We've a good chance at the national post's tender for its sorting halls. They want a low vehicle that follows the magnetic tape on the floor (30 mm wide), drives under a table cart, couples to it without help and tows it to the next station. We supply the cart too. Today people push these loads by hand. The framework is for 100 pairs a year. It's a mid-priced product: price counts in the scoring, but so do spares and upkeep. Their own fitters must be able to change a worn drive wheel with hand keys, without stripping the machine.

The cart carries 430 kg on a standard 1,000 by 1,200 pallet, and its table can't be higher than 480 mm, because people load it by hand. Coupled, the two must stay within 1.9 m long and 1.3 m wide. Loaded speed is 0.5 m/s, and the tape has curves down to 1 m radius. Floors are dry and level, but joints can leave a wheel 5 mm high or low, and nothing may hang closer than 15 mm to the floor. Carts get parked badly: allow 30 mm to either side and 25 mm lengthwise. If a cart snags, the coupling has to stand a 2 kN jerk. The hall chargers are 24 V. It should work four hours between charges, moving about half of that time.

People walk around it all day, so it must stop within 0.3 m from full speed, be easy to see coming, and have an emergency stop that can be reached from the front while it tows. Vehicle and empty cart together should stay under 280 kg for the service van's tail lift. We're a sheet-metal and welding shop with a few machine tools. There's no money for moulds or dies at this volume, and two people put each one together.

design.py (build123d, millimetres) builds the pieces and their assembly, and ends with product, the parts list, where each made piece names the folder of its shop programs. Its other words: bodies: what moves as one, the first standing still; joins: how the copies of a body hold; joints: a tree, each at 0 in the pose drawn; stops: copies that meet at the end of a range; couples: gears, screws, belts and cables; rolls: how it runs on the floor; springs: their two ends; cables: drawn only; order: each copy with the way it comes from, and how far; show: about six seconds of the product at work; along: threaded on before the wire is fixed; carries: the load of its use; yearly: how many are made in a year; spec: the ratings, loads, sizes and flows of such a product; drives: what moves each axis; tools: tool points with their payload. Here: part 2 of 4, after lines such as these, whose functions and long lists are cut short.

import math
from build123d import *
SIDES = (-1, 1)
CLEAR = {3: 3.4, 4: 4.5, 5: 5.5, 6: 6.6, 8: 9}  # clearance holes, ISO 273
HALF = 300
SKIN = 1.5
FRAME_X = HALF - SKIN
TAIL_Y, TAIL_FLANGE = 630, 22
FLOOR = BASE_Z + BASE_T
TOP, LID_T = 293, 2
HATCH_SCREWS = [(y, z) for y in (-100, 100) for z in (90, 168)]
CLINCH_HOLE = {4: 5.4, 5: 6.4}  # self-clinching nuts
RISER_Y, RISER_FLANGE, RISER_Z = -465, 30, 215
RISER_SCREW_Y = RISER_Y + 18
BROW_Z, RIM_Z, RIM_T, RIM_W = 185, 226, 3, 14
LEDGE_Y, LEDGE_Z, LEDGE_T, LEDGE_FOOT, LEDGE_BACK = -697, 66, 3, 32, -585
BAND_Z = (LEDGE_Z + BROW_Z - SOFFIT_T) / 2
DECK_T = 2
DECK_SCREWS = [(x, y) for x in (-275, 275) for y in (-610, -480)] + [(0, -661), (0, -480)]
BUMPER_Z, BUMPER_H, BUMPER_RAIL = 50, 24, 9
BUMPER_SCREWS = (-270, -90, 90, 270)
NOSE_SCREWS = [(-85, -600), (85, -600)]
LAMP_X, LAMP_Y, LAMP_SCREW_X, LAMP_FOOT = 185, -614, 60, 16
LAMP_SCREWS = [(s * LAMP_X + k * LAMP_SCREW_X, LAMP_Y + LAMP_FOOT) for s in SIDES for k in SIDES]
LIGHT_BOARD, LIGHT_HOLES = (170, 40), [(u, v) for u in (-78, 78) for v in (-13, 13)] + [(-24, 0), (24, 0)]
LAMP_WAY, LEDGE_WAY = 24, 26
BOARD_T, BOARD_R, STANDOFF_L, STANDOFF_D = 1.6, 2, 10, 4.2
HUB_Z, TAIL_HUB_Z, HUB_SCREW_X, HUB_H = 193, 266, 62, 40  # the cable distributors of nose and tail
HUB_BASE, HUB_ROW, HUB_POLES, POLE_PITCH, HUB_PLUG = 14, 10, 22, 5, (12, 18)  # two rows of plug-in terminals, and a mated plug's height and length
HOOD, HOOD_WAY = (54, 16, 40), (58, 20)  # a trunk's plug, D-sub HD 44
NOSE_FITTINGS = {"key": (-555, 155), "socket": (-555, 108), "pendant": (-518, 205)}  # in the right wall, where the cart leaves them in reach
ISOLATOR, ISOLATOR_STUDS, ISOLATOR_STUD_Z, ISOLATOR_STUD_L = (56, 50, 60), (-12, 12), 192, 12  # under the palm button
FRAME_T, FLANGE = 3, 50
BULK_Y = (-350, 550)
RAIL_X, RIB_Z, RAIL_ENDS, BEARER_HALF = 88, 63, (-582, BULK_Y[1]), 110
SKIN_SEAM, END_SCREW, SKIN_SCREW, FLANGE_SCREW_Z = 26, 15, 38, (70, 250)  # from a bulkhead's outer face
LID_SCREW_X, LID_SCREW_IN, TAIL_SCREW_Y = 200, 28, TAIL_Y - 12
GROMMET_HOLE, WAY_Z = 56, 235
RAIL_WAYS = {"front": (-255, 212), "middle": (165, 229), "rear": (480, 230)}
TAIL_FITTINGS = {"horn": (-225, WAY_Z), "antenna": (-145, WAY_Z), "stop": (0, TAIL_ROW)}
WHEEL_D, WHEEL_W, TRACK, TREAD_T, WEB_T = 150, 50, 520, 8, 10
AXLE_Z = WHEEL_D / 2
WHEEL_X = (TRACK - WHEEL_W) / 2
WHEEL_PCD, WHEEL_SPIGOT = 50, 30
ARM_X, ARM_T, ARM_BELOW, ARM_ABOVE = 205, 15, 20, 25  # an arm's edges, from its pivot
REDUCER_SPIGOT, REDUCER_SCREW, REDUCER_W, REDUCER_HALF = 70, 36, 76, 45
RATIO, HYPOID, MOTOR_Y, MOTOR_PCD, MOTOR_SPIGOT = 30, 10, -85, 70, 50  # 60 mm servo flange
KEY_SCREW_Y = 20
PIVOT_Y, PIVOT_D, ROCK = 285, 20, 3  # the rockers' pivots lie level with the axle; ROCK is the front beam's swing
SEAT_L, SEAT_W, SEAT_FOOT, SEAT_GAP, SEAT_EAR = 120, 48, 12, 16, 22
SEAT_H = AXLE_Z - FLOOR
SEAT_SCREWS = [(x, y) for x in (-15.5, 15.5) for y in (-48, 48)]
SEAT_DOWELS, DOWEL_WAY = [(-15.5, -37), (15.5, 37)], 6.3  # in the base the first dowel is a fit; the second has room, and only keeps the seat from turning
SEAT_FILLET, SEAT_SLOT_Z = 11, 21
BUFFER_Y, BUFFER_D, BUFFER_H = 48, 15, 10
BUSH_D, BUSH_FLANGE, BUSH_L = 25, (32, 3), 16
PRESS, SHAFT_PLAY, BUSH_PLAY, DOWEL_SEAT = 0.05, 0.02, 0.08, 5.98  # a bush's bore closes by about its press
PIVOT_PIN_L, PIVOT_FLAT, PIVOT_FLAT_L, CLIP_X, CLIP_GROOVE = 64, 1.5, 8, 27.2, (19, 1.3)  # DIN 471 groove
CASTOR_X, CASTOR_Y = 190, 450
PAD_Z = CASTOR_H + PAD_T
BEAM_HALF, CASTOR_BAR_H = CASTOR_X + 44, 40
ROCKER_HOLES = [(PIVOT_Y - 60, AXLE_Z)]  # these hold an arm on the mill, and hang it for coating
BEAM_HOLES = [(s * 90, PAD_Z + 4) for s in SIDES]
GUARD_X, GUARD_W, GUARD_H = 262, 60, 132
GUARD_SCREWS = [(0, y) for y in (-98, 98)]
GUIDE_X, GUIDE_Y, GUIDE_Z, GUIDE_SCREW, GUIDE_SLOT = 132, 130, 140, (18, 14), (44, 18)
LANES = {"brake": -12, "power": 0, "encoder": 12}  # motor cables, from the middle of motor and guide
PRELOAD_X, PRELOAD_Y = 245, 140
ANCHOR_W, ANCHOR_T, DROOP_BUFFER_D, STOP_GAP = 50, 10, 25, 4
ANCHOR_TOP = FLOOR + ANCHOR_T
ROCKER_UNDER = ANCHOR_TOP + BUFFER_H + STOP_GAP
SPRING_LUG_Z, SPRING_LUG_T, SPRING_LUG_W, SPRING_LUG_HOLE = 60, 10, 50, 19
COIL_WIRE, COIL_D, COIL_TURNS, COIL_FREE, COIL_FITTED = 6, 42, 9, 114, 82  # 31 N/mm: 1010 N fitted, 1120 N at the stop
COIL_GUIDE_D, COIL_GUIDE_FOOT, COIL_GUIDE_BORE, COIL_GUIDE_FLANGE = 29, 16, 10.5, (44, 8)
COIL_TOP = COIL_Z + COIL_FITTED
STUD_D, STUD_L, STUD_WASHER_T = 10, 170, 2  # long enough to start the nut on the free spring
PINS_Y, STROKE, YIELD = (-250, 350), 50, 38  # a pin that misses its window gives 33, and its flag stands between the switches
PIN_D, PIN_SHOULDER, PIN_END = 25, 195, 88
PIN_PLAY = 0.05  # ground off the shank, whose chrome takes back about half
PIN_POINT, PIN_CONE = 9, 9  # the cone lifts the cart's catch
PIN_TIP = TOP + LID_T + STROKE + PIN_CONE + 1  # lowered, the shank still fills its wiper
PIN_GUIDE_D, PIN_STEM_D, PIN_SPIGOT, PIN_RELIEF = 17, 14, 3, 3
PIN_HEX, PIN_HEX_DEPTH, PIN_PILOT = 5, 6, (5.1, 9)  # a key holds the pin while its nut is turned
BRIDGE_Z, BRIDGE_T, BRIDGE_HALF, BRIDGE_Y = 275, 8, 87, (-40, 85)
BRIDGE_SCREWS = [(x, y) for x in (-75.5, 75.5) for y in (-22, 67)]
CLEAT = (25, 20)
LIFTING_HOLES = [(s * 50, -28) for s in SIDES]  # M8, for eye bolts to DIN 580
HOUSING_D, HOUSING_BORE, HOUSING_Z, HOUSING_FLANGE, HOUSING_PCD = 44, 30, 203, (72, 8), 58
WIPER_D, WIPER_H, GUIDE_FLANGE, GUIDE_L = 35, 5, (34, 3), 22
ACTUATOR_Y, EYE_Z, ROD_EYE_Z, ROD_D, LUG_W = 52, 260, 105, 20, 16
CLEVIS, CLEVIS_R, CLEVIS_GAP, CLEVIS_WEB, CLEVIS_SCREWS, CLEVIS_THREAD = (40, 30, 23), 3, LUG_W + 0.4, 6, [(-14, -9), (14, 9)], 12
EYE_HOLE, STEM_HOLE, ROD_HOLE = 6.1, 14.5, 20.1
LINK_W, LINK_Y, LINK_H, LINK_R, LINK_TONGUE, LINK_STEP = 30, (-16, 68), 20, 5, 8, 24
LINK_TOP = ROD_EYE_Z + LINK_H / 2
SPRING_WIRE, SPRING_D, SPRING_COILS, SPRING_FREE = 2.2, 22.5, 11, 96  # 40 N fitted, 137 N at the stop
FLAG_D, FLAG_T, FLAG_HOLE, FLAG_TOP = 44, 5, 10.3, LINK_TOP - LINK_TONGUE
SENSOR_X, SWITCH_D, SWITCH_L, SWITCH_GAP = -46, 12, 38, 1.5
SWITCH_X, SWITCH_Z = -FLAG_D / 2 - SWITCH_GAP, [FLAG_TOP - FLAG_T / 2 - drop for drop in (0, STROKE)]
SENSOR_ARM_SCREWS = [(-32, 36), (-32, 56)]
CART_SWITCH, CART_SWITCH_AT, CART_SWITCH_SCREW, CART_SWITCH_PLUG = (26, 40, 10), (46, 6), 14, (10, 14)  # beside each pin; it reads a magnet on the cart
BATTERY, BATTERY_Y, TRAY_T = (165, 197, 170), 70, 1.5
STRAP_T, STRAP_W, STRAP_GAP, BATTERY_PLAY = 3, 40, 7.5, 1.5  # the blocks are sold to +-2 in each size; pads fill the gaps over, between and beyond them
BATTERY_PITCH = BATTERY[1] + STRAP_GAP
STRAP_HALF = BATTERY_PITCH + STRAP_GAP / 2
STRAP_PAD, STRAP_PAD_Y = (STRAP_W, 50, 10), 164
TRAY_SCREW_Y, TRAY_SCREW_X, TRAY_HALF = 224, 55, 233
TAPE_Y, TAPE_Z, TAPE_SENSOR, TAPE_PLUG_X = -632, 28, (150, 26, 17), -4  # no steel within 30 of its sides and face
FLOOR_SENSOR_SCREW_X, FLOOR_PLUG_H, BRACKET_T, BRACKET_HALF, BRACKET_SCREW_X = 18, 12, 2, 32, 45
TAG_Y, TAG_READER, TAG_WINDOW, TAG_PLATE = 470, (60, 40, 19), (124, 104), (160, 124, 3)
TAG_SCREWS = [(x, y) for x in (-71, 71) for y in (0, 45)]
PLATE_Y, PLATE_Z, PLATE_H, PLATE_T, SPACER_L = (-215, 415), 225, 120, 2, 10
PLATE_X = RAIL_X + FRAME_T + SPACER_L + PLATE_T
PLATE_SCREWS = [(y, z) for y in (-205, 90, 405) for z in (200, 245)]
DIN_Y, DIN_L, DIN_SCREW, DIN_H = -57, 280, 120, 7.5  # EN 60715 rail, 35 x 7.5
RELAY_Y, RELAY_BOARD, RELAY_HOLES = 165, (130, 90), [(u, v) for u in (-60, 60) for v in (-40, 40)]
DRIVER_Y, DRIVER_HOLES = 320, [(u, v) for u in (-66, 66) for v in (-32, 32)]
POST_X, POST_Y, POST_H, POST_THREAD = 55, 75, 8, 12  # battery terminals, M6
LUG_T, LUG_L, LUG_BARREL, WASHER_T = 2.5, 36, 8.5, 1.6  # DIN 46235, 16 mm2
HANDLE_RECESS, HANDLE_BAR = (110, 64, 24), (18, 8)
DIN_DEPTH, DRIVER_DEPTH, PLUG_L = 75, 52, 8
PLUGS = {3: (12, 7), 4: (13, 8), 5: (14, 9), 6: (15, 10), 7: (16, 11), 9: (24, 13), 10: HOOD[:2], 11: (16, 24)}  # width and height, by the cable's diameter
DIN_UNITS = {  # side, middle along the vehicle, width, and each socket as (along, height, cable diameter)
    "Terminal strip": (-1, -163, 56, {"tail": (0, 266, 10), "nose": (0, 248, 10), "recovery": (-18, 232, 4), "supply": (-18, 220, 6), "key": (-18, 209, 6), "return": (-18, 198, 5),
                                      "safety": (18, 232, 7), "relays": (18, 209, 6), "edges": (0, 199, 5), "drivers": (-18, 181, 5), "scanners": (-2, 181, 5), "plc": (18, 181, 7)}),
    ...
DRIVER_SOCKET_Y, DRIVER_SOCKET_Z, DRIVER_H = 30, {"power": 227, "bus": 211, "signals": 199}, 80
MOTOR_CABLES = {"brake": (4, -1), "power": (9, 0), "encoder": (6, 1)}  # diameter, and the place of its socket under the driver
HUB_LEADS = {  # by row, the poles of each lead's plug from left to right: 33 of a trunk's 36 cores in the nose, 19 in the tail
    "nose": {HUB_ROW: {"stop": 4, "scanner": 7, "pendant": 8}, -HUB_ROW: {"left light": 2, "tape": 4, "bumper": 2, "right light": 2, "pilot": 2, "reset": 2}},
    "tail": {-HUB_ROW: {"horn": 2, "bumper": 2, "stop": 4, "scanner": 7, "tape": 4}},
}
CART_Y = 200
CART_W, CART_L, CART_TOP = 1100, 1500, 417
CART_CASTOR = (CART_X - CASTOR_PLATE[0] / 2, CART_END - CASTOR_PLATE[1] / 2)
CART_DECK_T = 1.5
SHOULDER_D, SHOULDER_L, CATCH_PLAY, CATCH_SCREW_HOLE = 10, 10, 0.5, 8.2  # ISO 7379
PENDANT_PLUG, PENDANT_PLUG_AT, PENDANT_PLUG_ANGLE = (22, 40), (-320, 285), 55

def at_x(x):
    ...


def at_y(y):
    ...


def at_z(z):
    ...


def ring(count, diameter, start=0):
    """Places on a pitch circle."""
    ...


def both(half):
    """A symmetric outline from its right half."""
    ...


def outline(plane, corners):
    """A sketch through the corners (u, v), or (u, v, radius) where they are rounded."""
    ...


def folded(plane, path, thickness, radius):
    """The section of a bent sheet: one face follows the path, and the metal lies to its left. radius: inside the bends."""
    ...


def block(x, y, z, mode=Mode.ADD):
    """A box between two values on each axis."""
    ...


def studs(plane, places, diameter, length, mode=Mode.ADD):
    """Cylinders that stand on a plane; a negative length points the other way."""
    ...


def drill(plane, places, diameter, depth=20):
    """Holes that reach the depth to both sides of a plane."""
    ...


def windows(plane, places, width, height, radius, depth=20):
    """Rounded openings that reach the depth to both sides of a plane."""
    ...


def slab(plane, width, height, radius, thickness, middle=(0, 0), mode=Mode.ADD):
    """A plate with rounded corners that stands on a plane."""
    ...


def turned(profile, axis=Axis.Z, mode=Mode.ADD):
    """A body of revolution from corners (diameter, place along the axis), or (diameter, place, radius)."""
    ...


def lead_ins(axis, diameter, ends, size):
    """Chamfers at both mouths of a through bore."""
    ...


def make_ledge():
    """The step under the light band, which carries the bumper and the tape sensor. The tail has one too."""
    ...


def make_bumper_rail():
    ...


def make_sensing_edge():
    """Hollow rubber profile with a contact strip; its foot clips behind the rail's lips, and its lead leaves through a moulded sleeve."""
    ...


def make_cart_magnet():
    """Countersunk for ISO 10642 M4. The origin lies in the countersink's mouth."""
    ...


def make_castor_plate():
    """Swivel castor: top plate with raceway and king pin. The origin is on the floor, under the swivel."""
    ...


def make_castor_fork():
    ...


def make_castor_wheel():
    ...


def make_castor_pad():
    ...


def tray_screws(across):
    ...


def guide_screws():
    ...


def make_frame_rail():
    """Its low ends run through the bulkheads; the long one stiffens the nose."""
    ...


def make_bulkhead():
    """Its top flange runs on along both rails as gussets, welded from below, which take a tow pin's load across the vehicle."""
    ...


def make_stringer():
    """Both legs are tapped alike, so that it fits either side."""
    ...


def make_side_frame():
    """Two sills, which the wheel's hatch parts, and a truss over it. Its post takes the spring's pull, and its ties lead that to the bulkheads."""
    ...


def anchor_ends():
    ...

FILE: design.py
def make_spring_anchor():
    """A flat bar on the base, from rail to side frame. It holds the spring's stud, and the buffer under the rocker."""
    with BuildPart() as anchor:
        block(anchor_ends(), (-ANCHOR_W / 2, ANCHOR_W / 2), (0, ANCHOR_T))
        drill(Plane.XY, [(PRELOAD_X, 0)], STUD_D)
        drill(Plane.XY, [(ARM_X, 0)], 6)
    return anchor.part


def make_castor_bar():
    """Runs through both rails, and carries the tail on the rear castors."""
    with BuildPart() as bar:
        block((-BEAM_HALF, BEAM_HALF), (-ARM_T / 2, ARM_T / 2), (0, CASTOR_BAR_H))
    return bar.part


def make_cleat():
    with BuildPart() as cleat:
        block((-CLEAT[0] / 2, CLEAT[0] / 2), BRIDGE_Y, (-CLEAT[1], 0))
        drill(Plane.XY, [(0, y) for x, y in BRIDGE_SCREWS[:2]], 8, CLEAT[1])
    return cleat.part


def make_nose_bearer():
    """Carries a ledge; the tail has one too."""
    web, top = RAIL_ENDS[0] - FRAME_T, LEDGE_Z - LEDGE_T
    with BuildPart() as bearer:
        extrude(folded(Plane.YZ, [(web + FRAME_T, FLOOR), (web + FRAME_T, top), (web - 30, top)], FRAME_T, FRAME_T), BEARER_HALF, both=True)
        drill(at_z(top), NOSE_SCREWS, CLINCH_HOLE[5])
    return bearer.part


def make_grommet(hole, bore, flange, wall):
    """The sheet lies in its groove, from z = 0 up."""
    with BuildPart() as grommet:
        turned([(bore, -2), (flange, -2), (flange, 0), (hole, 0), (hole, wall), (flange, wall), (flange, wall + 2), (bore, wall + 2)])
    return grommet.part


def make_oval_grommet():
    length, width = GUIDE_SLOT
    with BuildPart() as grommet:
        for z, lip in ((-2, 6), (0, 0), (2, 6)):
            with BuildSketch(at_z(z)):
                SlotOverall(length + lip, width + lip)
                SlotOverall(length - 4, width - 4, mode=Mode.SUBTRACT)
            extrude(amount=2)
    return grommet.part


# ---------------------------------------------------------------- running gear
def reducer_screws():
    return [(s * REDUCER_SCREW, AXLE_Z + k * REDUCER_SCREW) for s in SIDES for k in SIDES]


def pivot_bore(axis):
    """20 H7 with lead-ins, and the M6 hole that locks the pin from the arm's top edge."""
    lead_ins(axis, PIVOT_D, (-ARM_T / 2, ARM_T / 2), 0.5)
    studs(at_z(axis.position.Z), [(axis.position.X, axis.position.Y)], 6, ARM_ABOVE, Mode.SUBTRACT)


def make_rocker():
    """Carries the reducer, and swings on a pivot behind it."""
    head, top, end = REDUCER_HALF + 3, AXLE_Z + ARM_ABOVE, PIVOT_Y + ARM_ABOVE
    with BuildPart() as rocker:
        extrude(outline(Plane.YZ, [(-head, AXLE_Z - head, 10), (head, AXLE_Z - head, 10), (head, ROCKER_UNDER, 10), (end, ROCKER_UNDER, 15), (end, top, 15),
                                   (2 * head, top, 30), (head, AXLE_Z + head, 10), (-head, AXLE_Z + head, 10)]), ARM_T / 2, both=True)
        lead_ins(Axis((0, 0, AXLE_Z), (1, 0, 0)), REDUCER_SPIGOT, (-ARM_T / 2, ARM_T / 2), 0.5)
        drill(Plane.YZ, reducer_screws() + ROCKER_HOLES, CLEAR[8])
        pivot_bore(Axis((0, PIVOT_Y, AXLE_Z), (1, 0, 0)))
    return rocker.part


def make_spring_lug():
    """Welded to a rocker's outer face. The origin lies under the stud's hole."""
    root, edge = ARM_X + ARM_T / 2 - PRELOAD_X, SPRING_LUG_W / 2
    with BuildPart() as lug:
        extrude(outline(Plane.XY, [(root, -edge), (edge, -edge, 15), (edge, edge, 15), (root, edge)]), SPRING_LUG_T)
        drill(Plane.XY, [(0, 0)], SPRING_LUG_HOLE)
    return lug.part


def make_wheel_spring():
    with BuildPart() as spring:
        studs(Plane.XY, [(0, 0)], COIL_D, COIL_FITTED)
        studs(Plane.XY, [(0, 0)], COIL_D - 2 * COIL_WIRE, COIL_FITTED, Mode.SUBTRACT)
    return spring.part


def spring_guide_profile():
    (flange, top), stop, end = COIL_GUIDE_FLANGE, STOP_GAP - COIL_FITTED, ANCHOR_TOP - COIL_TOP
    return [(COIL_GUIDE_BORE, end), (COIL_GUIDE_FOOT, end), (COIL_GUIDE_FOOT, stop), (COIL_GUIDE_D - 1, stop), (COIL_GUIDE_D, stop + 0.5), (COIL_GUIDE_D, 0),
            (flange, 0), (flange, top - 1), (flange - 2, top), (COIL_GUIDE_BORE, top)]


def make_spring_guide():
    """The nut draws it down until its foot stands on the anchor, which sets the spring's force.
    Its flange is the spring's upper seat, and its shoulder stops the lug. The origin lies under the flange."""
    with BuildPart() as guide:
        turned(spring_guide_profile())
    return guide.part


def make_castor_beam():
    with BuildPart() as beam:
        extrude(outline(Plane.XZ, both([(64, AXLE_Z - ARM_BELOW, 10), (92, 122, 30), (124, PAD_Z, 15), (BEAM_HALF, PAD_Z), (BEAM_HALF, PAD_Z + 16, 6), (80, PAD_Z + 30, 30), (22, AXLE_Z + ARM_ABOVE, 12)])), ARM_T / 2, both=True)
        drill(Plane.XZ, BEAM_HOLES, CLEAR[8])
        pivot_bore(Axis((0, 0, AXLE_Z), (0, 1, 0)))
    return beam.part


def make_pivot_seat():
    root = (SEAT_EAR, SEAT_FOOT, SEAT_FILLET)
    with BuildPart() as seat:
        extrude(outline(Plane.YZ, both([(SEAT_L / 2, 0), (SEAT_L / 2, SEAT_FOOT), root, (SEAT_EAR, SEAT_H)])), SEAT_W / 2, both=True)
        studs(at_x(-SEAT_W / 2), [(0, SEAT_H)], 2 * SEAT_EAR, SEAT_W)
        lead_ins(Axis((0, 0, SEAT_H), (1, 0, 0)), BUSH_D, (-SEAT_W / 2, SEAT_W / 2), 0.5)
        block((-SEAT_GAP / 2, SEAT_GAP / 2), (-SEAT_L, SEAT_L), (SEAT_SLOT_Z, SEAT_L), Mode.SUBTRACT)
        drill(Plane.XY, SEAT_SCREWS, 8)
        drill(Plane.XY, SEAT_DOWELS, DOWEL_SEAT)
        drill(Plane.XY, [(0, s * BUFFER_Y) for s in SIDES], 6)
    return seat.part


def bush_profile(bore, outside, flange, length):
    """Flanged bush: the flange stands on z = 0, the shank points to -z and ends in a lead-in."""
    return [(bore + 1, -length), (outside - 0.6, -length), (outside + PRESS, 1 - length), (outside + PRESS, 0), (flange[0], 0), (flange[0], flange[1]),
            (bore + 1, flange[1]), (bore + BUSH_PLAY, flange[1] - 0.5), (bore + BUSH_PLAY, 0.5 - length)]


def make_pivot_bush():
    with BuildPart() as bush:
        turned(bush_profile(PIVOT_D, BUSH_D, BUSH_FLANGE, BUSH_L))
    return bush.part


def make_pivot_pin():
    """20 g6, with circlip grooves and a flat for the set screw."""
    d, end = PIVOT_D - SHAFT_PLAY, PIVOT_PIN_L / 2
    half = [(d, CLIP_X), (CLIP_GROOVE[0], CLIP_X), (CLIP_GROOVE[0], CLIP_X + CLIP_GROOVE[1]), (d, CLIP_X + CLIP_GROOVE[1]), (d, end - 1), (d - 2, end), (0, end)]
    with BuildPart() as pin:
        turned(half + [(p[0], -p[1]) for p in reversed(half)], Axis.X)
        block((-PIVOT_FLAT_L / 2, PIVOT_FLAT_L / 2), (-PIVOT_D, PIVOT_D), (PIVOT_D / 2 - PIVOT_FLAT, PIVOT_D), Mode.SUBTRACT)
    return pin.part


def make_circlip():
    """DIN 471, 20 x 1.2."""
    with BuildPart() as clip:
        studs(Plane.XY, [(0, -0.6)], 23.2, 1.2)
        studs(Plane.XY, [(s * 3.2, 11.2) for s in SIDES], 4.6, 1.2)
        drill(Plane.XY, [(0, 0)], CLIP_GROOVE[0])
        drill(Plane.XY, [(s * 3.2, 11.6) for s in SIDES], 2)
        block((-1, 1), (0, 15), (0, 2), Mode.SUBTRACT)
    return clip.part


def make_buffer(diameter):
    with BuildPart() as buffer:
        turned([(0, -10), (6, -10), (6, 0), (diameter, 0), (diameter, BUFFER_H), (0, BUFFER_H)])
    return buffer.part


def make_reducer_case():
    """Right-angle hypoid reducer. The origin lies on the output axis, in the mounting face."""
    neck = Axis((-REDUCER_W / 2, 0, HYPOID), (0, 1, 0))
    with BuildPart() as case:
        slab(Plane.YZ, 2 * REDUCER_HALF, 2 * REDUCER_HALF, 6, -REDUCER_W)
        turned([(0, 0), (REDUCER_SPIGOT - 0.03, 0), (REDUCER_SPIGOT - 0.03, 13.5), (REDUCER_SPIGOT - 2, 14.5), (0, 14.5)], Axis.X)
        turned([(0, -40), (56, -40), (56, MOTOR_Y), (0, MOTOR_Y)], neck)
        slab(at_y(MOTOR_Y), 60, 60, 4, -14, (-REDUCER_W / 2, HYPOID))
        turned([(0, -73.5), (46, -73.5), (46, -73), (52, -73), (52, -58), (80, -58), (80, -20), (46, -20), (46, -12), (52, -12), (52, 14.5), (0, 14.5)], Axis.X, Mode.SUBTRACT)
        turned([(0, -30), (20.1, -30), (20.1, -52), (34, -52), (34, MOTOR_Y + 4), (MOTOR_SPIGOT, MOTOR_Y + 4), (MOTOR_SPIGOT, MOTOR_Y), (0, MOTOR_Y)], neck, Mode.SUBTRACT)
        studs(at_z(HYPOID), [(-REDUCER_W / 2, MOTOR_Y + KEY_SCREW_Y)], 7, 35, Mode.SUBTRACT)  # reaches the hub's set screw
        drill(Plane.YZ, [(y, z - AXLE_Z) for y, z in reducer_screws()], 8, 16)
        drill(at_y(MOTOR_Y), [(x - REDUCER_W / 2, z + HYPOID) for x, z in ring(4, MOTOR_PCD, 45)], 5, 14)
    return case.part


def make_left_reducer_case():
    with BuildPart() as case:
        add(mirror(make_reducer_case(), Plane.YZ, mode=Mode.PRIVATE))
    return case.part


def make_reducer_output():
    """Output shaft with crown wheel and wheel flange."""
    face = WHEEL_X - ARM_X + ARM_T / 2
    with BuildPart() as shaft:
        turned([(0, -73), (24.96, -73), (24.96, -57.9), (32, -57.9), (32, -56), (76, -56), (76, -47.3), (50, -47.3), (50, -50), (30, -50), (30, -12.1), (24.96, -12.1), (24.96, 4),
                (35, 4), (35, face - 14), (66, face - 14), (66, face), (WHEEL_SPIGOT - 0.02, face), (WHEEL_SPIGOT - 0.02, face + 7), (WHEEL_SPIGOT - 2, face + 8), (0, face + 8)], Axis.X)
        drill(at_x(face), ring(6, WHEEL_PCD), 6, 14)
    return shaft.part


def make_reducer_pinion():
    """Hypoid pinion with its input hub. The origin lies in the motor's flange face."""
    with BuildPart() as pinion:
        turned([(14, 5), (30, 5), (30, 32.8), (20, 32.8), (20, 46), (18, 46), (18, 50), (12, 62), (0, 62), (0, 31), (14, 31)], Axis.Y)
        block((-2.5, 2.5), (5, 31), (0, 9.3), Mode.SUBTRACT)  # DIN 6885 keyway
        studs(at_z(9), [(0, KEY_SCREW_Y)], 4, 7, Mode.SUBTRACT)
    return pinion.part


def make_reducer_bearing():
    """6205-2RS, 25 x 52 x 15."""
    with BuildPart() as bearing:
        turned([(25, 0), (33, 0), (33, 15), (25, 15)], Axis.X)
        turned([(44, 0), (52, 0), (52, 15), (44, 15)], Axis.X)
        with Locations(at_x(7.5)), PolarLocations(19.25, 9):
            Sphere(4)
    return bearing.part


def make_reducer_seal():
    """Radial shaft seal 35 x 52 x 7, DIN 3760, drawn free: its lip is smaller than the shaft."""
    with BuildPart() as seal:
        turned([(36, 0), (38, 0), (38, 5), (49, 5), (49, 0), (52.3, 0), (52.3, 7), (36, 7), (36, 4), (33.4, 1.5)], Axis.X)
    return seal.part


def motor_socket(lane, y):
    """An angled plug on top of the motor, which looks toward the pivot."""
    block((LANES[lane] - 6, LANES[lane] + 6), (y - 16, y), (22, 49))


MOTOR_SOCKET_Y = {"power": -20, "brake": -98, "encoder": -124}
MOTOR_SOCKET_Z = 43


def make_motor_stator():
    """60 mm servo motor. The origin lies in its flange face; the shaft points to +y."""
    with BuildPart() as stator:
        slab(Plane.XZ, 60, 60, 4, 90)
        studs(Plane.XZ, [(0, 0)], MOTOR_SPIGOT - 0.02, -3)
        for x, z in ring(4, MOTOR_PCD, 45):
            slab(at_y(-8), 24, 24, 5, 82, (x * 1.27, z * 1.27), Mode.SUBTRACT)
        motor_socket("power", MOTOR_SOCKET_Y["power"])
        turned([(0, 3), (14.06, 3), (14.06, -12), (31, -12), (31, -80), (10.06, -80), (10.06, -90), (0, -90)], Axis.Y, Mode.SUBTRACT)
        drill(Plane.XZ, ring(4, MOTOR_PCD, 45), CLEAR[5])
    return stator.part


def make_motor_rotor():
    with BuildPart() as rotor:
        turned([(0, 30), (13, 30), (13.99, 29.5), (13.99, -12.1), (30, -12.1), (30, -79.9), (10, -79.9), (10, -101), (44, -101), (44, -105), (10, -105), (10, -124), (30, -124), (30, -126), (0, -126)], Axis.Y)
        block((-2.5, 2.5), (7, 27), (0, 9))  # DIN 6885 key, 5 x 5
    return rotor.part


def make_motor_brake():
    with BuildPart() as brake:
        studs(at_y(-90), [(0, 0)], 56, 28)
        motor_socket("brake", MOTOR_SOCKET_Y["brake"])
        turned([(0, -90), (12, -90), (12, -100.8), (46, -100.8), (46, -105.2), (12, -105.2), (12, -118), (0, -118)], Axis.Y, Mode.SUBTRACT)
    return brake.part


def make_motor_encoder():
    with BuildPart() as encoder:
        turned([(40, -118), (56, -118), (56, -142, 3), (0, -142), (0, -132), (40, -132)], Axis.Y)
        motor_socket("encoder", MOTOR_SOCKET_Y["encoder"])
    return encoder.part


def make_wheel_hub():
    """The steel centre of the drive wheel, with a flange for the reducer."""
    rim = WHEEL_D - 2 * TREAD_T
    with BuildPart() as hub:
        turned([(WHEEL_SPIGOT + 2, 0), (rim, 0), (rim, WHEEL_W), (rim - 10, WHEEL_W), (rim - 12, WHEEL_W - 1), (rim - 12, WEB_T, 3), (WHEEL_SPIGOT, WEB_T), (WHEEL_SPIGOT, 1)])
        drill(Plane.XY, ring(6, WHEEL_PCD), CLEAR[6])
    return hub.part


def make_tread():
    """The drive wheel's crowned polyurethane tyre."""
    rim = WHEEL_D - 2 * TREAD_T
    with BuildPart() as tread:
        turned([(rim, 0), (WHEEL_D - 1, 0, 3), (WHEEL_D, WHEEL_W / 2), (WHEEL_D - 1, WHEEL_W, 3), (rim, WHEEL_W)])
    return tread.part


def make_dust_guard():
    with BuildPart() as guard:
        extrude(folded(Plane.YZ, both([(110, 0), (85, 0), (85, 90), (43, GUARD_H)])[::-1], 1, 2), GUARD_W / 2, both=True)
        drill(Plane.XY, GUARD_SCREWS, CLEAR[5])
    return guard.part


def make_cable_guide():
    """Holds the motor's cables behind the reducer; they flex ahead of it."""
    reach = GUIDE_X - RAIL_X - FRAME_T
    with BuildPart() as guide:
        extrude(folded(Plane.XY, [(0, GUIDE_SCREW[0] + 10), (0, 0), (reach + 30, 0)], 2, 2), 23, both=True)
        windows(Plane.XZ, [(reach, 0)], *GUIDE_SLOT, GUIDE_SLOT[1])
        drill(Plane.YZ, [(GUIDE_SCREW[0], s * GUIDE_SCREW[1]) for s in SIDES], CLEAR[5])
    return guide.part


# ---------------------------------------------------------------- tow pin unit, about the pin's axis
def make_pin_bridge():
    with BuildPart() as bridge:
        slab(Plane.XY, 2 * BRIDGE_HALF, BRIDGE_Y[1] - BRIDGE_Y[0], 5, BRIDGE_T, (0, sum(BRIDGE_Y) / 2))
        drill(Plane.XY, [(0, 0)], HOUSING_D + 0.5)
        drill(Plane.XY, BRIDGE_SCREWS, CLEAR[8])
        drill(Plane.XY, ring(4, HOUSING_PCD, 45), CLEAR[6])
        drill(Plane.XY, bridge_hangers(), CLEAR[5])
        drill(Plane.XY, LIFTING_HOLES, 8)
        drill(Plane.XY, [CART_SWITCH_AT], CART_SWITCH_PLUG[0] + 2)
        drill(Plane.XY, cart_switch_screws(), CLEAR[4])
    return bridge.part


def cart_switch_screws():
    return [(CART_SWITCH_AT[0], CART_SWITCH_AT[1] + s * CART_SWITCH_SCREW) for s in SIDES]


def make_cart_switch():
    """Stands on the bridge and looks up through the lid; its plug points down. The origin lies in its back.
    Its face lies below the lid's top, since the tail rises toward the cart when the brakes close at speed."""
    with BuildPart() as switch:
        slab(Plane.XY, *CART_SWITCH[:2], 3, CART_SWITCH[2])
        chamfer(switch.edges().group_by(Axis.Z)[-1], 1)
        studs(Plane.XY, [(0, 0)], CART_SWITCH_PLUG[0], -CART_SWITCH_PLUG[1])
        drill(Plane.XY, [(0, s * CART_SWITCH_SCREW) for s in SIDES], 4)
    return switch.part


def bridge_hangers():
    return [(x, ACTUATOR_Y + y) for x, y in CLEVIS_SCREWS] + SENSOR_ARM_SCREWS


def pin_housing_profile():
    top, under, seat = TOP + LID_T, BRIDGE_Z - HOUSING_FLANGE[1], TOP + LID_T - WIPER_H - GUIDE_FLANGE[1]
    return [(HOUSING_BORE + 1, HOUSING_Z), (HOUSING_D - 2, HOUSING_Z), (HOUSING_D, HOUSING_Z + 1), (HOUSING_D, under), (HOUSING_FLANGE[0], under), (HOUSING_FLANGE[0], BRIDGE_Z),
            (HOUSING_D, BRIDGE_Z), (HOUSING_D, top - 1), (HOUSING_D - 2, top), (WIPER_D + 1, top), (WIPER_D, top - 0.5), (WIPER_D, seat),
            (HOUSING_BORE + 1, seat), (HOUSING_BORE, seat - 0.5), (HOUSING_BORE, HOUSING_Z + 0.5)]


def make_pin_housing():
    with BuildPart() as housing:
        turned(pin_housing_profile())
        drill(at_z(BRIDGE_Z), ring(4, HOUSING_PCD, 45), 6, HOUSING_FLANGE[1])
    return housing.part


def make_guide_bush():
    with BuildPart() as bush:
        turned(bush_profile(PIN_D, HOUSING_BORE, GUIDE_FLANGE, GUIDE_L))
    return bush.part


def make_wiper():
    """Drawn free: its case is larger than its seat, and its lip smaller than the pin."""
    with BuildPart() as wiper:
        turned([(28, 0), (WIPER_D + 0.2, 0), (WIPER_D + 0.2, WIPER_H), (PIN_D - 1, WIPER_H), (PIN_D - 1, WIPER_H - 0.5), (28, WIPER_H - 3)])
    return wiper.part


def tow_pin_profile():
    """Ground shank with a lead-in cone, spring guide, stem that slides in the link, spigot for the flag, and M10 end."""
    d, stop, spigot = PIN_D - PIN_PLAY, LINK_TOP + YIELD, FLAG_TOP - PIN_SPIGOT
    return [(0, PIN_END), (8, PIN_END), (10, PIN_END + 1), (10, spigot - PIN_RELIEF), (7.8, spigot - PIN_RELIEF), (7.8, spigot), (10, spigot), (10, FLAG_TOP),
            (PIN_STEM_D, FLAG_TOP), (PIN_STEM_D, stop), (PIN_GUIDE_D, stop), (PIN_GUIDE_D, PIN_SHOULDER, 0.5),
            (d - 1, PIN_SHOULDER), (d, PIN_SHOULDER + 0.5), (d, PIN_TIP - PIN_CONE), (PIN_POINT, PIN_TIP), (0, PIN_TIP)]


def make_tow_pin():
    with BuildPart() as pin:
        turned(tow_pin_profile())
        studs(at_z(PIN_END), [(0, 0)], *PIN_PILOT, Mode.SUBTRACT)
        with BuildSketch(at_z(PIN_END)):
            RegularPolygon(PIN_HEX / 2, 6, major_radius=False)
        extrude(amount=PIN_HEX_DEPTH, mode=Mode.SUBTRACT)
    return pin.part


def make_pin_spring():
    with BuildPart() as spring:
        studs(Plane.XY, [(0, 0)], SPRING_D, PIN_SHOULDER - LINK_TOP)
        studs(Plane.XY, [(0, 0)], SPRING_D - 2 * SPRING_WIRE, PIN_SHOULDER - LINK_TOP, Mode.SUBTRACT)
    return spring.part


def make_pin_link():
    """Joins the actuator's rod to the pin. The origin lies on the pin's axis, level with the rod's eye."""
    top = LINK_H / 2
    with BuildPart() as link:
        slab(at_z(-top), LINK_W, LINK_Y[1] - LINK_Y[0], LINK_R, LINK_H, (0, sum(LINK_Y) / 2))
        block((-LINK_W, LINK_W), (LINK_Y[0], LINK_STEP), (-top, top - LINK_TONGUE), Mode.SUBTRACT)
        drill(Plane.XY, [(0, 0)], STEM_HOLE)
        lead_ins(Axis((0, ACTUATOR_Y, 0), (0, 0, 1)), ROD_HOLE, (-top, top), 0.5)
        drill(Plane.YZ, [(ACTUATOR_Y, 0)], EYE_HOLE)
    return link.part


def make_clevis():
    """The origin lies in its top face."""
    with BuildPart() as clevis:
        slab(Plane.XY, *CLEVIS[:2], CLEVIS_R, -CLEVIS[2])
        block((-CLEVIS_GAP / 2, CLEVIS_GAP / 2), (-CLEVIS[1], CLEVIS[1]), (-CLEVIS[2], -CLEVIS_WEB), Mode.SUBTRACT)
        drill(Plane.YZ, [(0, EYE_Z - BRIDGE_Z)], EYE_HOLE, CLEVIS[0])
        drill(Plane.XY, CLEVIS_SCREWS, 5, CLEVIS_THREAD)
        drill(Plane.XY, CLEVIS_SCREWS, 4.2, CLEVIS[2])
    return clevis.part


ACTUATOR_SOCKET = (-5, 28, 237)


def make_actuator_case():
    """Push-rod actuator, hung by its lug: gear case, tube, and the motor beside the tube."""
    with BuildPart() as case:
        slab(at_z(212), 76, 40, 14, 36, (18, 0))
        slab(at_x(-LUG_W / 2), 18, 24, 6, LUG_W, (0, EYE_Z - 4))
        studs(at_z(212), [(0, 0)], 28, -90)
        studs(at_z(212), [(36, 0)], 36, -70)
        studs(at_y(ACTUATOR_SOCKET[1]), [ACTUATOR_SOCKET[::2]], 10, 12)
        studs(at_z(205), [(0, 0)], ROD_D + 0.1, -90, Mode.SUBTRACT)
        drill(Plane.YZ, [(0, EYE_Z)], EYE_HOLE)
    return case.part


def make_actuator_rod():
    with BuildPart() as rod:
        turned([(0, ROD_EYE_Z - 10), (ROD_D - 2, ROD_EYE_Z - 10), (ROD_D, ROD_EYE_Z - 9), (ROD_D, 205), (0, 205)])
        drill(Plane.YZ, [(0, ROD_EYE_Z)], EYE_HOLE)
    return rod.part


def make_flag():
    """A disc that the nut clamps to the pin itself. It stops the pin against the link, and the switches read its rim however the pin has turned."""
    with BuildPart() as flag:
        studs(Plane.XY, [(0, 0)], FLAG_D, FLAG_T)
        drill(Plane.XY, [(0, 0)], FLAG_HOLE)
    return flag.part


def make_sensor_arm():
    """Hangs from the bridge, and holds a switch at each end of the pin's stroke."""
    back, edges, knee, rim = SENSOR_X - FRAME_T, (28, 64), 160, 15
    with BuildPart() as arm:
        extrude(folded(at_y(edges[1]), [(SENSOR_X + 22, BRIDGE_Z), (back, BRIDGE_Z), (back, knee)], FRAME_T, FRAME_T), edges[1] - edges[0])
        extrude(outline(at_x(back), [(-rim, SWITCH_Z[1] - rim, 4), (rim, SWITCH_Z[1] - rim, 4), (edges[1], knee), (edges[0], knee), (-rim, SWITCH_Z[0] + rim, 4)]), FRAME_T)
        drill(at_z(BRIDGE_Z), SENSOR_ARM_SCREWS, CLINCH_HOLE[5])
        drill(at_x(back), [(0, z) for z in SWITCH_Z], SWITCH_D + 0.5)
    return arm.part


def make_pin_switch():
    """Inductive, M12 x 1, IEC 60947-5-2. The origin lies in its sensing face."""
    with BuildPart() as switch:
        turned([(0, 0), (SWITCH_D - 1, 0), (SWITCH_D, -0.5), (SWITCH_D, 4 - SWITCH_L), (8, 4 - SWITCH_L), (6, -SWITCH_L), (0, -SWITCH_L)])
    return switch.part

# ---------------------------------------------------------------- battery and electrics
def make_battery():
    """Its handle is a bar across a recess in the top."""
    with BuildPart() as battery:
        slab(Plane.XY, *BATTERY[:2], 6, BATTERY[2])
        fillet(battery.edges().group_by(Axis.Z)[0], 3)
        slab(at_z(BATTERY[2]), *HANDLE_RECESS[:2], 8, -HANDLE_RECESS[2], mode=Mode.SUBTRACT)
        slab(at_x(-HANDLE_RECESS[0] / 2), *HANDLE_BAR, 3, HANDLE_RECESS[0], (0, BATTERY[2] - HANDLE_BAR[1] / 2))
        studs(at_z(BATTERY[2]), [(POST_X, s * POST_Y) for s in SIDES], 16, POST_H)
        drill(at_z(BATTERY[2] + POST_H), [(POST_X, s * POST_Y) for s in SIDES], 6, POST_THREAD)
    return battery.part


def make_battery_tray():
    edge, end = BATTERY[0] / 2 + BATTERY_PLAY + TRAY_T, TRAY_HALF
    with BuildPart() as tray:
        extrude(folded(at_y(end), [(-edge, 40), (-edge, 0), (edge, 0), (edge, 40)], TRAY_T, TRAY_T), 2 * end)
        drill(Plane.XY, [(x, y - BATTERY_Y) for x, y in tray_screws((-TRAY_SCREW_X, 0, TRAY_SCREW_X))], CLEAR[5])
    return tray.part


def make_battery_strap():
    with BuildPart() as strap:
        extrude(folded(Plane.YZ, both([(TRAY_HALF, 0), (STRAP_HALF, 0), (STRAP_HALF, BATTERY[2] + STRAP_GAP)])[::-1], STRAP_T, STRAP_T), STRAP_W / 2, both=True)
        drill(Plane.XY, [(0, s * TRAY_SCREW_Y) for s in SIDES], CLEAR[5])
    return strap.part


def make_strap_pad():
    """Sponge, drawn free: pressed by 25%, and by 5 to 45% with the smallest and largest blocks. One sticks on each block, and three before, between and behind them."""
    with BuildPart() as pad:
        slab(Plane.XY, *STRAP_PAD[:2], 3, STRAP_PAD[2])
    return pad.part


def make_cable_lug():
    """Crimped on a battery cable. The origin lies under its eye; the barrel points to +y."""
    with BuildPart() as lug:
        slab(Plane.XY, 13, 23, 5, LUG_T, (0, 4))
        studs(at_y(LUG_L), [(0, LUG_BARREL / 2)], LUG_BARREL, LUG_L - 12)
        drill(Plane.XY, [(0, 0)], 6.4)
    return lug.part


def make_battery_link():
    pitch = BATTERY_PITCH - 2 * POST_Y
    with BuildPart() as link:
        slab(Plane.XY, 13, pitch + 15, 5, LUG_T)
        drill(Plane.XY, [(0, s * pitch / 2) for s in SIDES], 6.4)
    return link.part


def make_terminal_boot():
    """Drawn free: it grips the screw's head, and its hood covers the lug. The origin lies at the foot of the post."""
    seat, hood = POST_H + LUG_T + WASHER_T, BATTERY[1] / 2 - POST_Y - 0.5
    with BuildPart() as boot:
        turned([(0, 0), (24, 0), (24, seat + 9, 3), (0, seat + 9)])
        slab(at_y(hood), 18, seat + 7, 3, hood, (0, (seat + 7) / 2))
        turned([(0, 0), (19, 0), (19, seat + 0.5), (9.6, seat + 0.5), (9.6, seat + 6), (0, seat + 6)], mode=Mode.SUBTRACT)
        block((-7, 7), (0, hood), (0, seat + 0.5), Mode.SUBTRACT)
        block((-5, 5), (9, hood), (0, POST_H + LUG_BARREL + 0.5), Mode.SUBTRACT)
    return boot.part


def make_sensor_bracket():
    """Hangs the tape sensor under a ledge. Aluminium, so that it doesn't bend the tape's field. The origin lies on the sensor's back."""
    rise = LEDGE_Z - LEDGE_T - BRACKET_T - TAPE_Z - TAPE_SENSOR[2]
    with BuildPart() as bracket:
        extrude(folded(Plane.XZ, both([(BRACKET_SCREW_X + 10, rise), (BRACKET_HALF, rise), (BRACKET_HALF, 0)])[::-1], BRACKET_T, BRACKET_T), TAPE_SENSOR[1] / 2, both=True)
        drill(at_z(rise), [(s * BRACKET_SCREW_X, 0) for s in SIDES], CLINCH_HOLE[4])
        drill(Plane.XY, [(s * FLOOR_SENSOR_SCREW_X, 0) for s in SIDES], CLEAR[4])
        drill(Plane.XY, [(TAPE_PLUG_X, 0)], 14)
    return bracket.part


def make_tape_sensor():
    """The origin lies in its back."""
    with BuildPart() as sensor:
        slab(Plane.XY, *TAPE_SENSOR[:2], 3, -TAPE_SENSOR[2])
        studs(Plane.XY, [(TAPE_PLUG_X, 0)], 12, FLOOR_PLUG_H)
        drill(Plane.XY, [(s * FLOOR_SENSOR_SCREW_X, 0) for s in SIDES], 4, 9)
    return sensor.part


def make_tag_reader():
    """The origin lies in its reading face."""
    with BuildPart() as reader:
        slab(Plane.XY, *TAG_READER[:2], 3, TAG_READER[2])
        studs(at_z(TAG_READER[2]), [(0, 0)], 12, FLOOR_PLUG_H)
        drill(Plane.XY, [(s * FLOOR_SENSOR_SCREW_X, 0) for s in SIDES], 4, 9)
    return reader.part


def make_reader_plate():
    """Acetal. It closes a window in the base, and holds the tag reader 32 from the nearest steel."""
    with BuildPart() as plate:
        slab(Plane.XY, *TAG_PLATE[:2], 5, TAG_PLATE[2])
        drill(Plane.XY, TAG_SCREWS, CLEAR[5])
        drill(Plane.XY, [(s * FLOOR_SENSOR_SCREW_X, 0) for s in SIDES], CLEAR[4])
    return plate.part


def plate_holes():
    """Holes of an electrical plate: for the nuts of rail and driver, and for the relay board's standoffs."""
    return ([(DIN_Y + k * DIN_SCREW, PLATE_Z) for k in (-1, 0, 1)], [(DRIVER_Y + u, PLATE_Z + v) for u, v in DRIVER_HOLES], [(RELAY_Y + u, PLATE_Z + v) for u, v in RELAY_HOLES])


def make_electrical_plate():
    rail, driver, board = plate_holes()
    with BuildPart() as plate:
        slab(Plane.YZ, PLATE_Y[1] - PLATE_Y[0], PLATE_H, 5, PLATE_T, (sum(PLATE_Y) / 2, PLATE_Z))
        drill(Plane.YZ, PLATE_SCREWS, CLEAR[5])
        drill(Plane.YZ, rail + driver, CLINCH_HOLE[4])
        drill(Plane.YZ, board, STANDOFF_D)
        drill(Plane.YZ, [RAIL_WAYS["middle"]], GROMMET_HOLE)
    return plate.part


def make_spacer():
    with BuildPart() as spacer:
        with BuildSketch():
            RegularPolygon(5, 6, major_radius=False)
        extrude(amount=SPACER_L)
        studs(Plane.XY, [(0, 0)], 5, -6)
        drill(at_z(SPACER_L), [(0, 0)], 5, 8)
    return spacer.part


def make_din_rail():
    with BuildPart() as rail:
        extrude(outline(Plane.YZ, both([(13.5, 0), (13.5, DIN_H - 1), (17.5, DIN_H - 1), (17.5, DIN_H), (12.5, DIN_H), (12.5, 1)])), DIN_L / 2, both=True)
        drill(Plane.XY, [(k * DIN_SCREW, 0) for k in (-1, 0, 1)], CLEAR[4])
    return rail.part


def din_case(width, half, depth):
    """A case whose foot clips round the rail."""
    extrude(outline(Plane.YZ, both([(17, 3), (21, 3), (21, DIN_H), (half, DIN_H), (half, depth, 2)])), width / 2, both=True)
    extrude(outline(Plane.YZ, both([(18.5, 3), (17, DIN_H - 1.6), (17, DIN_H - 1), (17.5, DIN_H - 1), (17.5, DIN_H)])), width, both=True, mode=Mode.SUBTRACT)


def make_end_stop():
    with BuildPart() as stop:
        din_case(6, 24, 35)
    return stop.part


def plug_length(d):
    return HOOD[2] if PLUGS[d] == HOOD[:2] else PLUG_L


def make_din_unit(name):
    """A unit that clips on the rail, with a keyed plug in each of its sockets."""
    side, _, width, sockets = DIN_UNITS[name]
    with BuildPart() as unit:
        din_case(width, 50, DIN_DEPTH)
        for along, height, d in sockets.values():
            slab(at_z(DIN_DEPTH), *PLUGS[d], 2, plug_length(d), (side * along, height - PLATE_Z))
    return unit.part


def make_driver():
    """Servo driver: one supply plug, and bus and signal plugs in and out, in front; underneath, the motor's three plugs, each of its own size."""
    with BuildPart() as driver:
        slab(Plane.XY, 144, DRIVER_H, 4, 3)
        slab(Plane.XY, 118, DRIVER_H, 4, DRIVER_DEPTH)
        for k in range(-5, 6):
            block((10 * k - 3, 10 * k + 3), (12, DRIVER_H), (DRIVER_DEPTH - 14, DRIVER_DEPTH), Mode.SUBTRACT)  # cooling fins
        slab(at_z(DRIVER_DEPTH), *PLUGS[11][::-1], 2, PLUG_L, (-DRIVER_SOCKET_Y, DRIVER_SOCKET_Z["power"] - PLATE_Z))
        for s in SIDES:
            for socket in ("bus", "signals"):
                slab(at_z(DRIVER_DEPTH), *PLUGS[5], 2, PLUG_L, (s * DRIVER_SOCKET_Y, DRIVER_SOCKET_Z[socket] - PLATE_Z))
        for lane, (d, place) in MOTOR_CABLES.items():
            slab(at_y(-DRIVER_H / 2), *PLUGS[d], 2, PLUG_L, (place * DRIVER_SOCKET_Y, GUIDE_X - PLATE_X + LANES[lane]))
        drill(Plane.XY, DRIVER_HOLES, CLEAR[4], 4)
    return driver.part


def board(size, holes):
    with BuildPart() as laminate:
        slab(Plane.XY, *size, BOARD_R, BOARD_T)
        drill(Plane.XY, holes, 3.2)
    return laminate.part


def make_relay_board():
    return board(RELAY_BOARD, RELAY_HOLES)


def make_light_board():
    return board(LIGHT_BOARD, LIGHT_HOLES)


def make_lamp_bracket():
    middle = BAND_Z - LEDGE_Z
    with BuildPart() as bracket:
        extrude(folded(Plane.YZ, [(0, middle + 22), (0, 0), (LAMP_FOOT + 10, 0)], 2, 2), LIGHT_BOARD[0] / 2 + 2, both=True)
        drill(Plane.XY, [(s * LAMP_SCREW_X, LAMP_FOOT) for s in SIDES], CLEAR[4])
        drill(Plane.XZ, [(u, middle + v) for u, v in LIGHT_HOLES], STANDOFF_D)
        drill(Plane.XZ, [(0, middle)], LAMP_WAY)
    return bracket.part


def hub_plugs(end):
    """Each lead's plug as (x, height over the middle, width); spare poles lie between the plugs."""
    plugs = {}
    for row, leads in HUB_LEADS[end].items():
        first, spare = -HUB_POLES / 2, (HUB_POLES - sum(leads.values())) // (len(leads) - 1)
        for lead, poles in leads.items():
            plugs[lead] = ((first + poles / 2) * POLE_PITCH, row, poles * POLE_PITCH - 0.5)
            first += poles + spare
    return plugs


def distributor(end, across):
    """Plug-in terminals in front, with each lead's coded plug mated; the trunk's plug points back."""
    with BuildPart() as module:
        slab(Plane.XY, 2 * HUB_SCREW_X + 14, HUB_H, 4, HUB_BASE)
        for x, row, width in hub_plugs(end).values():
            slab(at_z(HUB_BASE), width, HUB_PLUG[0], 1, HUB_PLUG[1], (across * x, row))
        slab(Plane.XY, *HOOD[:2], 2, -HOOD[2])
        drill(Plane.XY, [(s * HUB_SCREW_X, 0) for s in SIDES], CLEAR[4])
    return module.part


def make_distributor():
    return distributor("nose", 1)


def make_tail_distributor():
    return distributor("tail", -1)


def make_contact_block():
    """Its ring screws onto a button from under the deck. The origin lies in the ring's face."""
    with BuildPart() as contacts:
        studs(Plane.XY, [(0, 0)], 29, -14)
        slab(at_z(-14), 30, 40, 3, -28)
        studs(Plane.XY, [(0, 0)], 22, -14, Mode.SUBTRACT)
    return contacts.part


def make_panel_nut():
    with BuildPart() as ring_nut:
        with BuildSketch():
            RegularPolygon(13.5, 6, major_radius=False)
        extrude(amount=5)
        drill(Plane.XY, [(0, 0)], 22)
    return ring_nut.part


FITTING_DEPTH = 36


def panel_fitting(head):
    with BuildPart() as fitting:
        turned([(0, -FITTING_DEPTH), (19, -FITTING_DEPTH), (19, -12), (22, -12), (22, 0), *head])
    return fitting.part


def make_horn():
    return panel_fitting([(30, 0), (30, 12, 2), (8, 12), (8, 6), (0, 6)])


def make_antenna():
    return panel_fitting([(48, 0), (44, 16, 6), (0, 16)])


def make_charge_socket():
    """Two poles and a pilot contact, each sunk in its own hole."""
    with BuildPart() as socket:
        add(panel_fitting([(36, 0), (36, 4), (28, 4), (28, 18), (0, 18)]))
        drill(at_z(18), ring(3, 12, 90), 4, 12)
    return socket.part


def make_socket_cap():
    """Drawn free: it grips the charge socket."""
    with BuildPart() as cap:
        turned([(27.6, 8), (33, 8), (33, 21, 2), (0, 21), (0, 18), (27.6, 18)])
    return cap.part


def make_pendant_socket():
    return panel_fitting([(30, 0), (30, 3), (22, 3), (22, 14), (16.2, 14), (16.2, 1), (0, 1)])


def make_recovery_switch():
    """Key switch, with its key in."""
    with BuildPart() as switch:
        add(panel_fitting([(30, 0), (30, 8, 2), (18, 8), (18, 14), (0, 14)]))
        slab(at_z(14), 3, 18, 1, 18)
    return switch.part


def make_isolator():
    """Its ring screws onto the palm button from under the deck; both studs point to the rear. The origin lies in the ring's face."""
    with BuildPart() as switch:
        studs(Plane.XY, [(0, 0)], 36, -14)
        slab(at_z(-14), *ISOLATOR[:2], 6, -ISOLATOR[2])
        studs(at_y(ISOLATOR[1] / 2), [(x, ISOLATOR_STUD_Z - RIM_Z) for x in ISOLATOR_STUDS], 14, -ISOLATOR_STUD_L)
        studs(Plane.XY, [(0, 0)], 22, -14, Mode.SUBTRACT)
    return switch.part


# ---------------------------------------------------------------- fasteners
def screw(d, length, head, height, socket):
    """The origin lies under the head; the shank points to -z."""
    with BuildPart() as part:
        turned([(0, -length), (d - 1, -length), (d, 0.5 - length), (d, 0), *head, (0, height)])
        with BuildSketch(at_z(height)):
            RegularPolygon(socket / 2, 6, major_radius=False)
        extrude(amount=-0.55 * height, mode=Mode.SUBTRACT)
    return part.part


def cap_screw(d, length):
    """ISO 4762."""
    head, socket = {3: (5.5, 2.5), 4: (7, 3), 5: (8.5, 4), 6: (10, 5), 8: (13, 6)}[d]
    return screw(d, length, [(head, 0), (head, 0.9 * d), (0.9 * head, d)], d, socket)


def button_screw(d, length):
    """ISO 7380."""
    head, socket = {3: (5.7, 2), 4: (7.6, 2.5), 5: (9.5, 3), 6: (10.5, 4), 8: (14, 5)}[d]
    return screw(d, length, [(head, 0), (head, 0.08 * d), (0.9 * head, 0.22 * d), (0.8 * d, 0.55 * d)], 0.55 * d, socket)


def make_magnet_screw():
    """ISO 10642, M4 x 8. The origin lies in the head's top."""
    with BuildPart() as part:
        turned([(0, -8), (3, -8), (4, -7.5), (4, -2.5), (9, 0), (0, 0)])
        with BuildSketch():
            RegularPolygon(1.25, 6, major_radius=False)
        extrude(amount=-1.5, mode=Mode.SUBTRACT)
    return part.part


def lock_nut(d):
    """ISO 7040."""
    flats, high, over = {6: (10, 5.2, 7), 10: (16, 8.4, 11.4)}[d]
    with BuildPart() as nut:
        with BuildSketch():
            RegularPolygon(flats / 2, 6, major_radius=False)
        extrude(amount=high)
        studs(at_z(high), [(0, 0)], 0.9 * flats, over - high)
        drill(Plane.XY, [(0, 0)], d)
    return nut.part


def plain_nut(d, flats, high):
    """ISO 4032 and ISO 4035."""
    with BuildPart() as nut:
        with BuildSketch():
            RegularPolygon(flats / 2, 6, major_radius=False)
        extrude(amount=high)
        drill(Plane.XY, [(0, 0)], d)
    return nut.part


def make_catch_screw():
    """Shoulder screw, ISO 7379. The origin lies in the shoulder's end."""
    with BuildPart() as part:
        turned([(0, -13), (7, -13), (8, -12.5), (8, 0), (SHOULDER_D, 0), (SHOULDER_D, SHOULDER_L), (16, SHOULDER_L), (16, SHOULDER_L + 7, 1), (0, SHOULDER_L + 7)])
        with BuildSketch(at_z(SHOULDER_L + 7)):
            RegularPolygon(2.5, 6, major_radius=False)
        extrude(amount=-4, mode=Mode.SUBTRACT)
    return part.part


def small_round(profile):
    """Washers, dowels, set screws, standoffs and clinch nuts."""
    with BuildPart() as part:
        turned(profile)
    return part.part


# ---------------------------------------------------------------- places
UP, DOWN, FORE, AFT, LEFT, RIGHT = (0, 0, 1), (0, 0, -1), (0, -1, 0), (0, 1, 0), (-1, 0, 0), (1, 0, 0)
NAMES = {-1: "left", 1: "right"}
ENDS = ("front", "rear")
CART = Pos(0, CART_Y, 0)
CASTORS = [(s * CASTOR_X, y) for y in (-CASTOR_Y, CASTOR_Y) for s in SIDES] + [(s * CART_CASTOR[0], CART_Y + k * CART_CASTOR[1]) for k in SIDES for s in SIDES]
CASTOR_NAMES = [f"{owner}{end} {NAMES[s]} castor" for owner in ("", "cart ") for end in ENDS for s in SIDES]
SEATS = [Pos(s * ARM_X, PIVOT_Y, FLOOR) for s in SIDES] + [Pos(0, -CASTOR_Y, FLOOR) * Rot(0, 0, 90)]
PRELOADS = [Pos(s * PRELOAD_X, PRELOAD_Y, 0) for s in SIDES]
UNITS = [Pos(0, y, 0) for y in PINS_Y]
LEDGES = [Pos(), Pos(0, sum(RAIL_ENDS), 0) * Rot(0, 0, 180)]  # the tail's ledge, with all that it carries, is the nose's turned round
TAPE_BACK = TAPE_Z + TAPE_SENSOR[2]
PENDANT_PLUG_PLACE = CART * Pos(*PENDANT_PLUG_AT, CART_TOP + CART_DECK_T) * Rot(0, 0, PENDANT_PLUG_ANGLE)
DECK_TOP = RIM_Z + DECK_T
CART_DECK_TOP = CART_TOP + CART_DECK_T
BOARD_LIFT = STANDOFF_L - PLATE_T


def facing(origin, way):
    """Stands a piece on a face: its z points that way and, on an upright face, its y points up."""
    across = Vector(UP).cross(Vector(way)) if not way[2] else Vector(RIGHT)
    return Plane(origin, x_dir=across, z_dir=way).location


def outward(side):
    return Rot(0, 0, 90 - 90 * side)


def on_plate(side, y, lift=0, z=PLATE_Z):
    return facing((side * (PLATE_X + lift), y, z), (side, 0, 0))


def on_lamp(side, lift, u=0, v=0):
    return facing((side * LAMP_X + u, LAMP_Y - lift, BAND_Z + v), FORE)


def on_tail(name, lift=0):
    x, z = TAIL_FITTINGS[name]
    return facing((x, TAIL_Y + lift, z), AFT)


def on_nose(name, lift=0):
    return facing((HALF + lift, *NOSE_FITTINGS[name]), RIGHT)


def on_ledge(end, *point):
    """A point that is given for the nose's ledge, at end 0 or 1."""
    return tuple((LEDGES[end] * Pos(*point)).position)


def battery_post(block_side, post_side):
    return POST_X, BATTERY_Y + block_side * BATTERY_PITCH / 2 + post_side * POST_Y


def clinch_nuts():
    """By thread: the sheet that each nut is pressed into, its seat on the far face, and the way its body points."""
    m4 = [("Nose rim-1", (x, y, RIM_Z - RIM_T), DOWN) for x, y in DECK_SCREWS]
    m4 += [("Riser-1", (s * HUB_SCREW_X, RISER_Y + FRAME_T, HUB_Z), AFT) for s in SIDES]
    m4 += [("Bulkhead-2", (s * HUB_SCREW_X, BULK_Y[1] - FRAME_T, TAIL_HUB_Z), FORE) for s in SIDES]
    m4 += [("Ledge-1", (x, y, LEDGE_Z - LEDGE_T), DOWN) for x, y in LAMP_SCREWS]
    m5 = [("Riser-1", (s * LID_SCREW_X, RISER_SCREW_Y, TOP - FRAME_T), DOWN) for s in SIDES]
    m5 += [("Tail shell-1", (s * LID_SCREW_X, TAIL_SCREW_Y, TOP - SKIN), DOWN) for s in SIDES]
    for k, inward in enumerate((AFT, FORE)):
        m4 += [(f"Ledge-{k + 1}", on_ledge(k, x, LEDGE_Y + LEDGE_T, BUMPER_Z), inward) for x in BUMPER_SCREWS]
        m4 += [(f"Sensor bracket-{k + 1}", on_ledge(k, s * BRACKET_SCREW_X, TAPE_Y, LEDGE_Z - LEDGE_T - BRACKET_T), DOWN) for s in SIDES]
        m5 += [(f"Nose bearer-{k + 1}", on_ledge(k, x, y, LEDGE_Z - LEDGE_T - FRAME_T), DOWN) for x, y in NOSE_SCREWS]
    for k, s in enumerate(SIDES):
        inward, bulkhead = (-s, 0, 0), f"Bulkhead-{k + 1}"
        m4 += [(f"Electrical plate-{k + 1}", (s * (PLATE_X - PLATE_T), y, z), inward) for places in plate_holes()[:2] for y, z in places]
        m5 += [(f"Frame rail-{k + 1}", (s * RAIL_X, y, z), inward) for y, z in PLATE_SCREWS + guide_screws()]
        m5 += [(f"Side skin-{k + 1}", (s * FRAME_X, y, z), inward) for y, z in HATCH_SCREWS]
        m5 += [(f"Sensor arm-{k + 1}", (x, PINS_Y[k] + y, BRIDGE_Z - FRAME_T), DOWN) for x, y in SENSOR_ARM_SCREWS]
        for side in SIDES:
            m5 += [(bulkhead, (side * (FRAME_X - FRAME_T), BULK_Y[k] - s * y, z), (-side, 0, 0)) for y in (END_SCREW, SKIN_SCREW) for z in FLANGE_SCREW_Z]
            m5 += [(bulkhead, (side * LID_SCREW_X, BULK_Y[k] - s * LID_SCREW_IN, TOP - FRAME_T), DOWN)]
    return {4: m4, 5: m5}


if __name__ == "__main__":
    rail, bulkhead, stringer, side_frame, cleat = make_frame_rail(), make_bulkhead(), make_stringer(), make_side_frame(), make_cleat()
    bearer, ledge, bumper_rail, sensing_edge = make_nose_bearer(), make_ledge(), make_bumper_rail(), make_sensing_edge()
    seat, pivot_bush, pivot_pin, circlip, buffer, rocker, pad = (make_pivot_seat(), make_pivot_bush(), make_pivot_pin(), make_circlip(), make_buffer(BUFFER_D), make_rocker(), make_castor_pad())
    anchor, spring_lug, wheel_spring, spring_guide, droop_buffer = make_spring_anchor(), make_spring_lug(), make_wheel_spring(), make_spring_guide(), make_buffer(DROOP_BUFFER_D)
    cart_switch, magnet, magnet_screw = make_cart_switch(), make_cart_magnet(), make_magnet_screw()
    output, pinion, bearing, seal = make_reducer_output(), make_reducer_pinion(), make_reducer_bearing(), make_reducer_seal()
    stator, rotor, brake, encoder = make_motor_stator(), make_motor_rotor(), make_motor_brake(), make_motor_encoder()
    hub, tread, guard, guide = make_wheel_hub(), make_tread(), make_dust_guard(), make_cable_guide()
    strap_pad, lug, boot, end_stop = make_strap_pad(), make_cable_lug(), make_terminal_boot(), make_end_stop()
    grommet, guide_grommet = make_grommet(GROMMET_HOLE, 48, 62, FRAME_T), make_oval_grommet()
    lamp_grommet, ledge_grommet = make_grommet(LAMP_WAY, 18, 30, 2), make_grommet(LEDGE_WAY, 20, 31, LEDGE_T)
    castor_plate, castor_fork, castor_wheel = make_castor_plate(), make_castor_fork(), make_castor_wheel()
    bridge, housing, guide_bush, wiper, tow_pin, spring, link = (make_pin_bridge(), make_pin_housing(), make_guide_bush(), make_wiper(), make_tow_pin(), make_pin_spring(), make_pin_link())
    clevis, actuator, rod, flag, sensor_arm, pin_switch = make_clevis(), make_actuator_case(), make_actuator_rod(), make_flag(), make_sensor_arm(), make_pin_switch()
    battery, bracket, tape_sensor, plate, spacer, din_rail, driver = (make_battery(), make_sensor_bracket(), make_tape_sensor(), make_electrical_plate(), make_spacer(), make_din_rail(), make_driver())
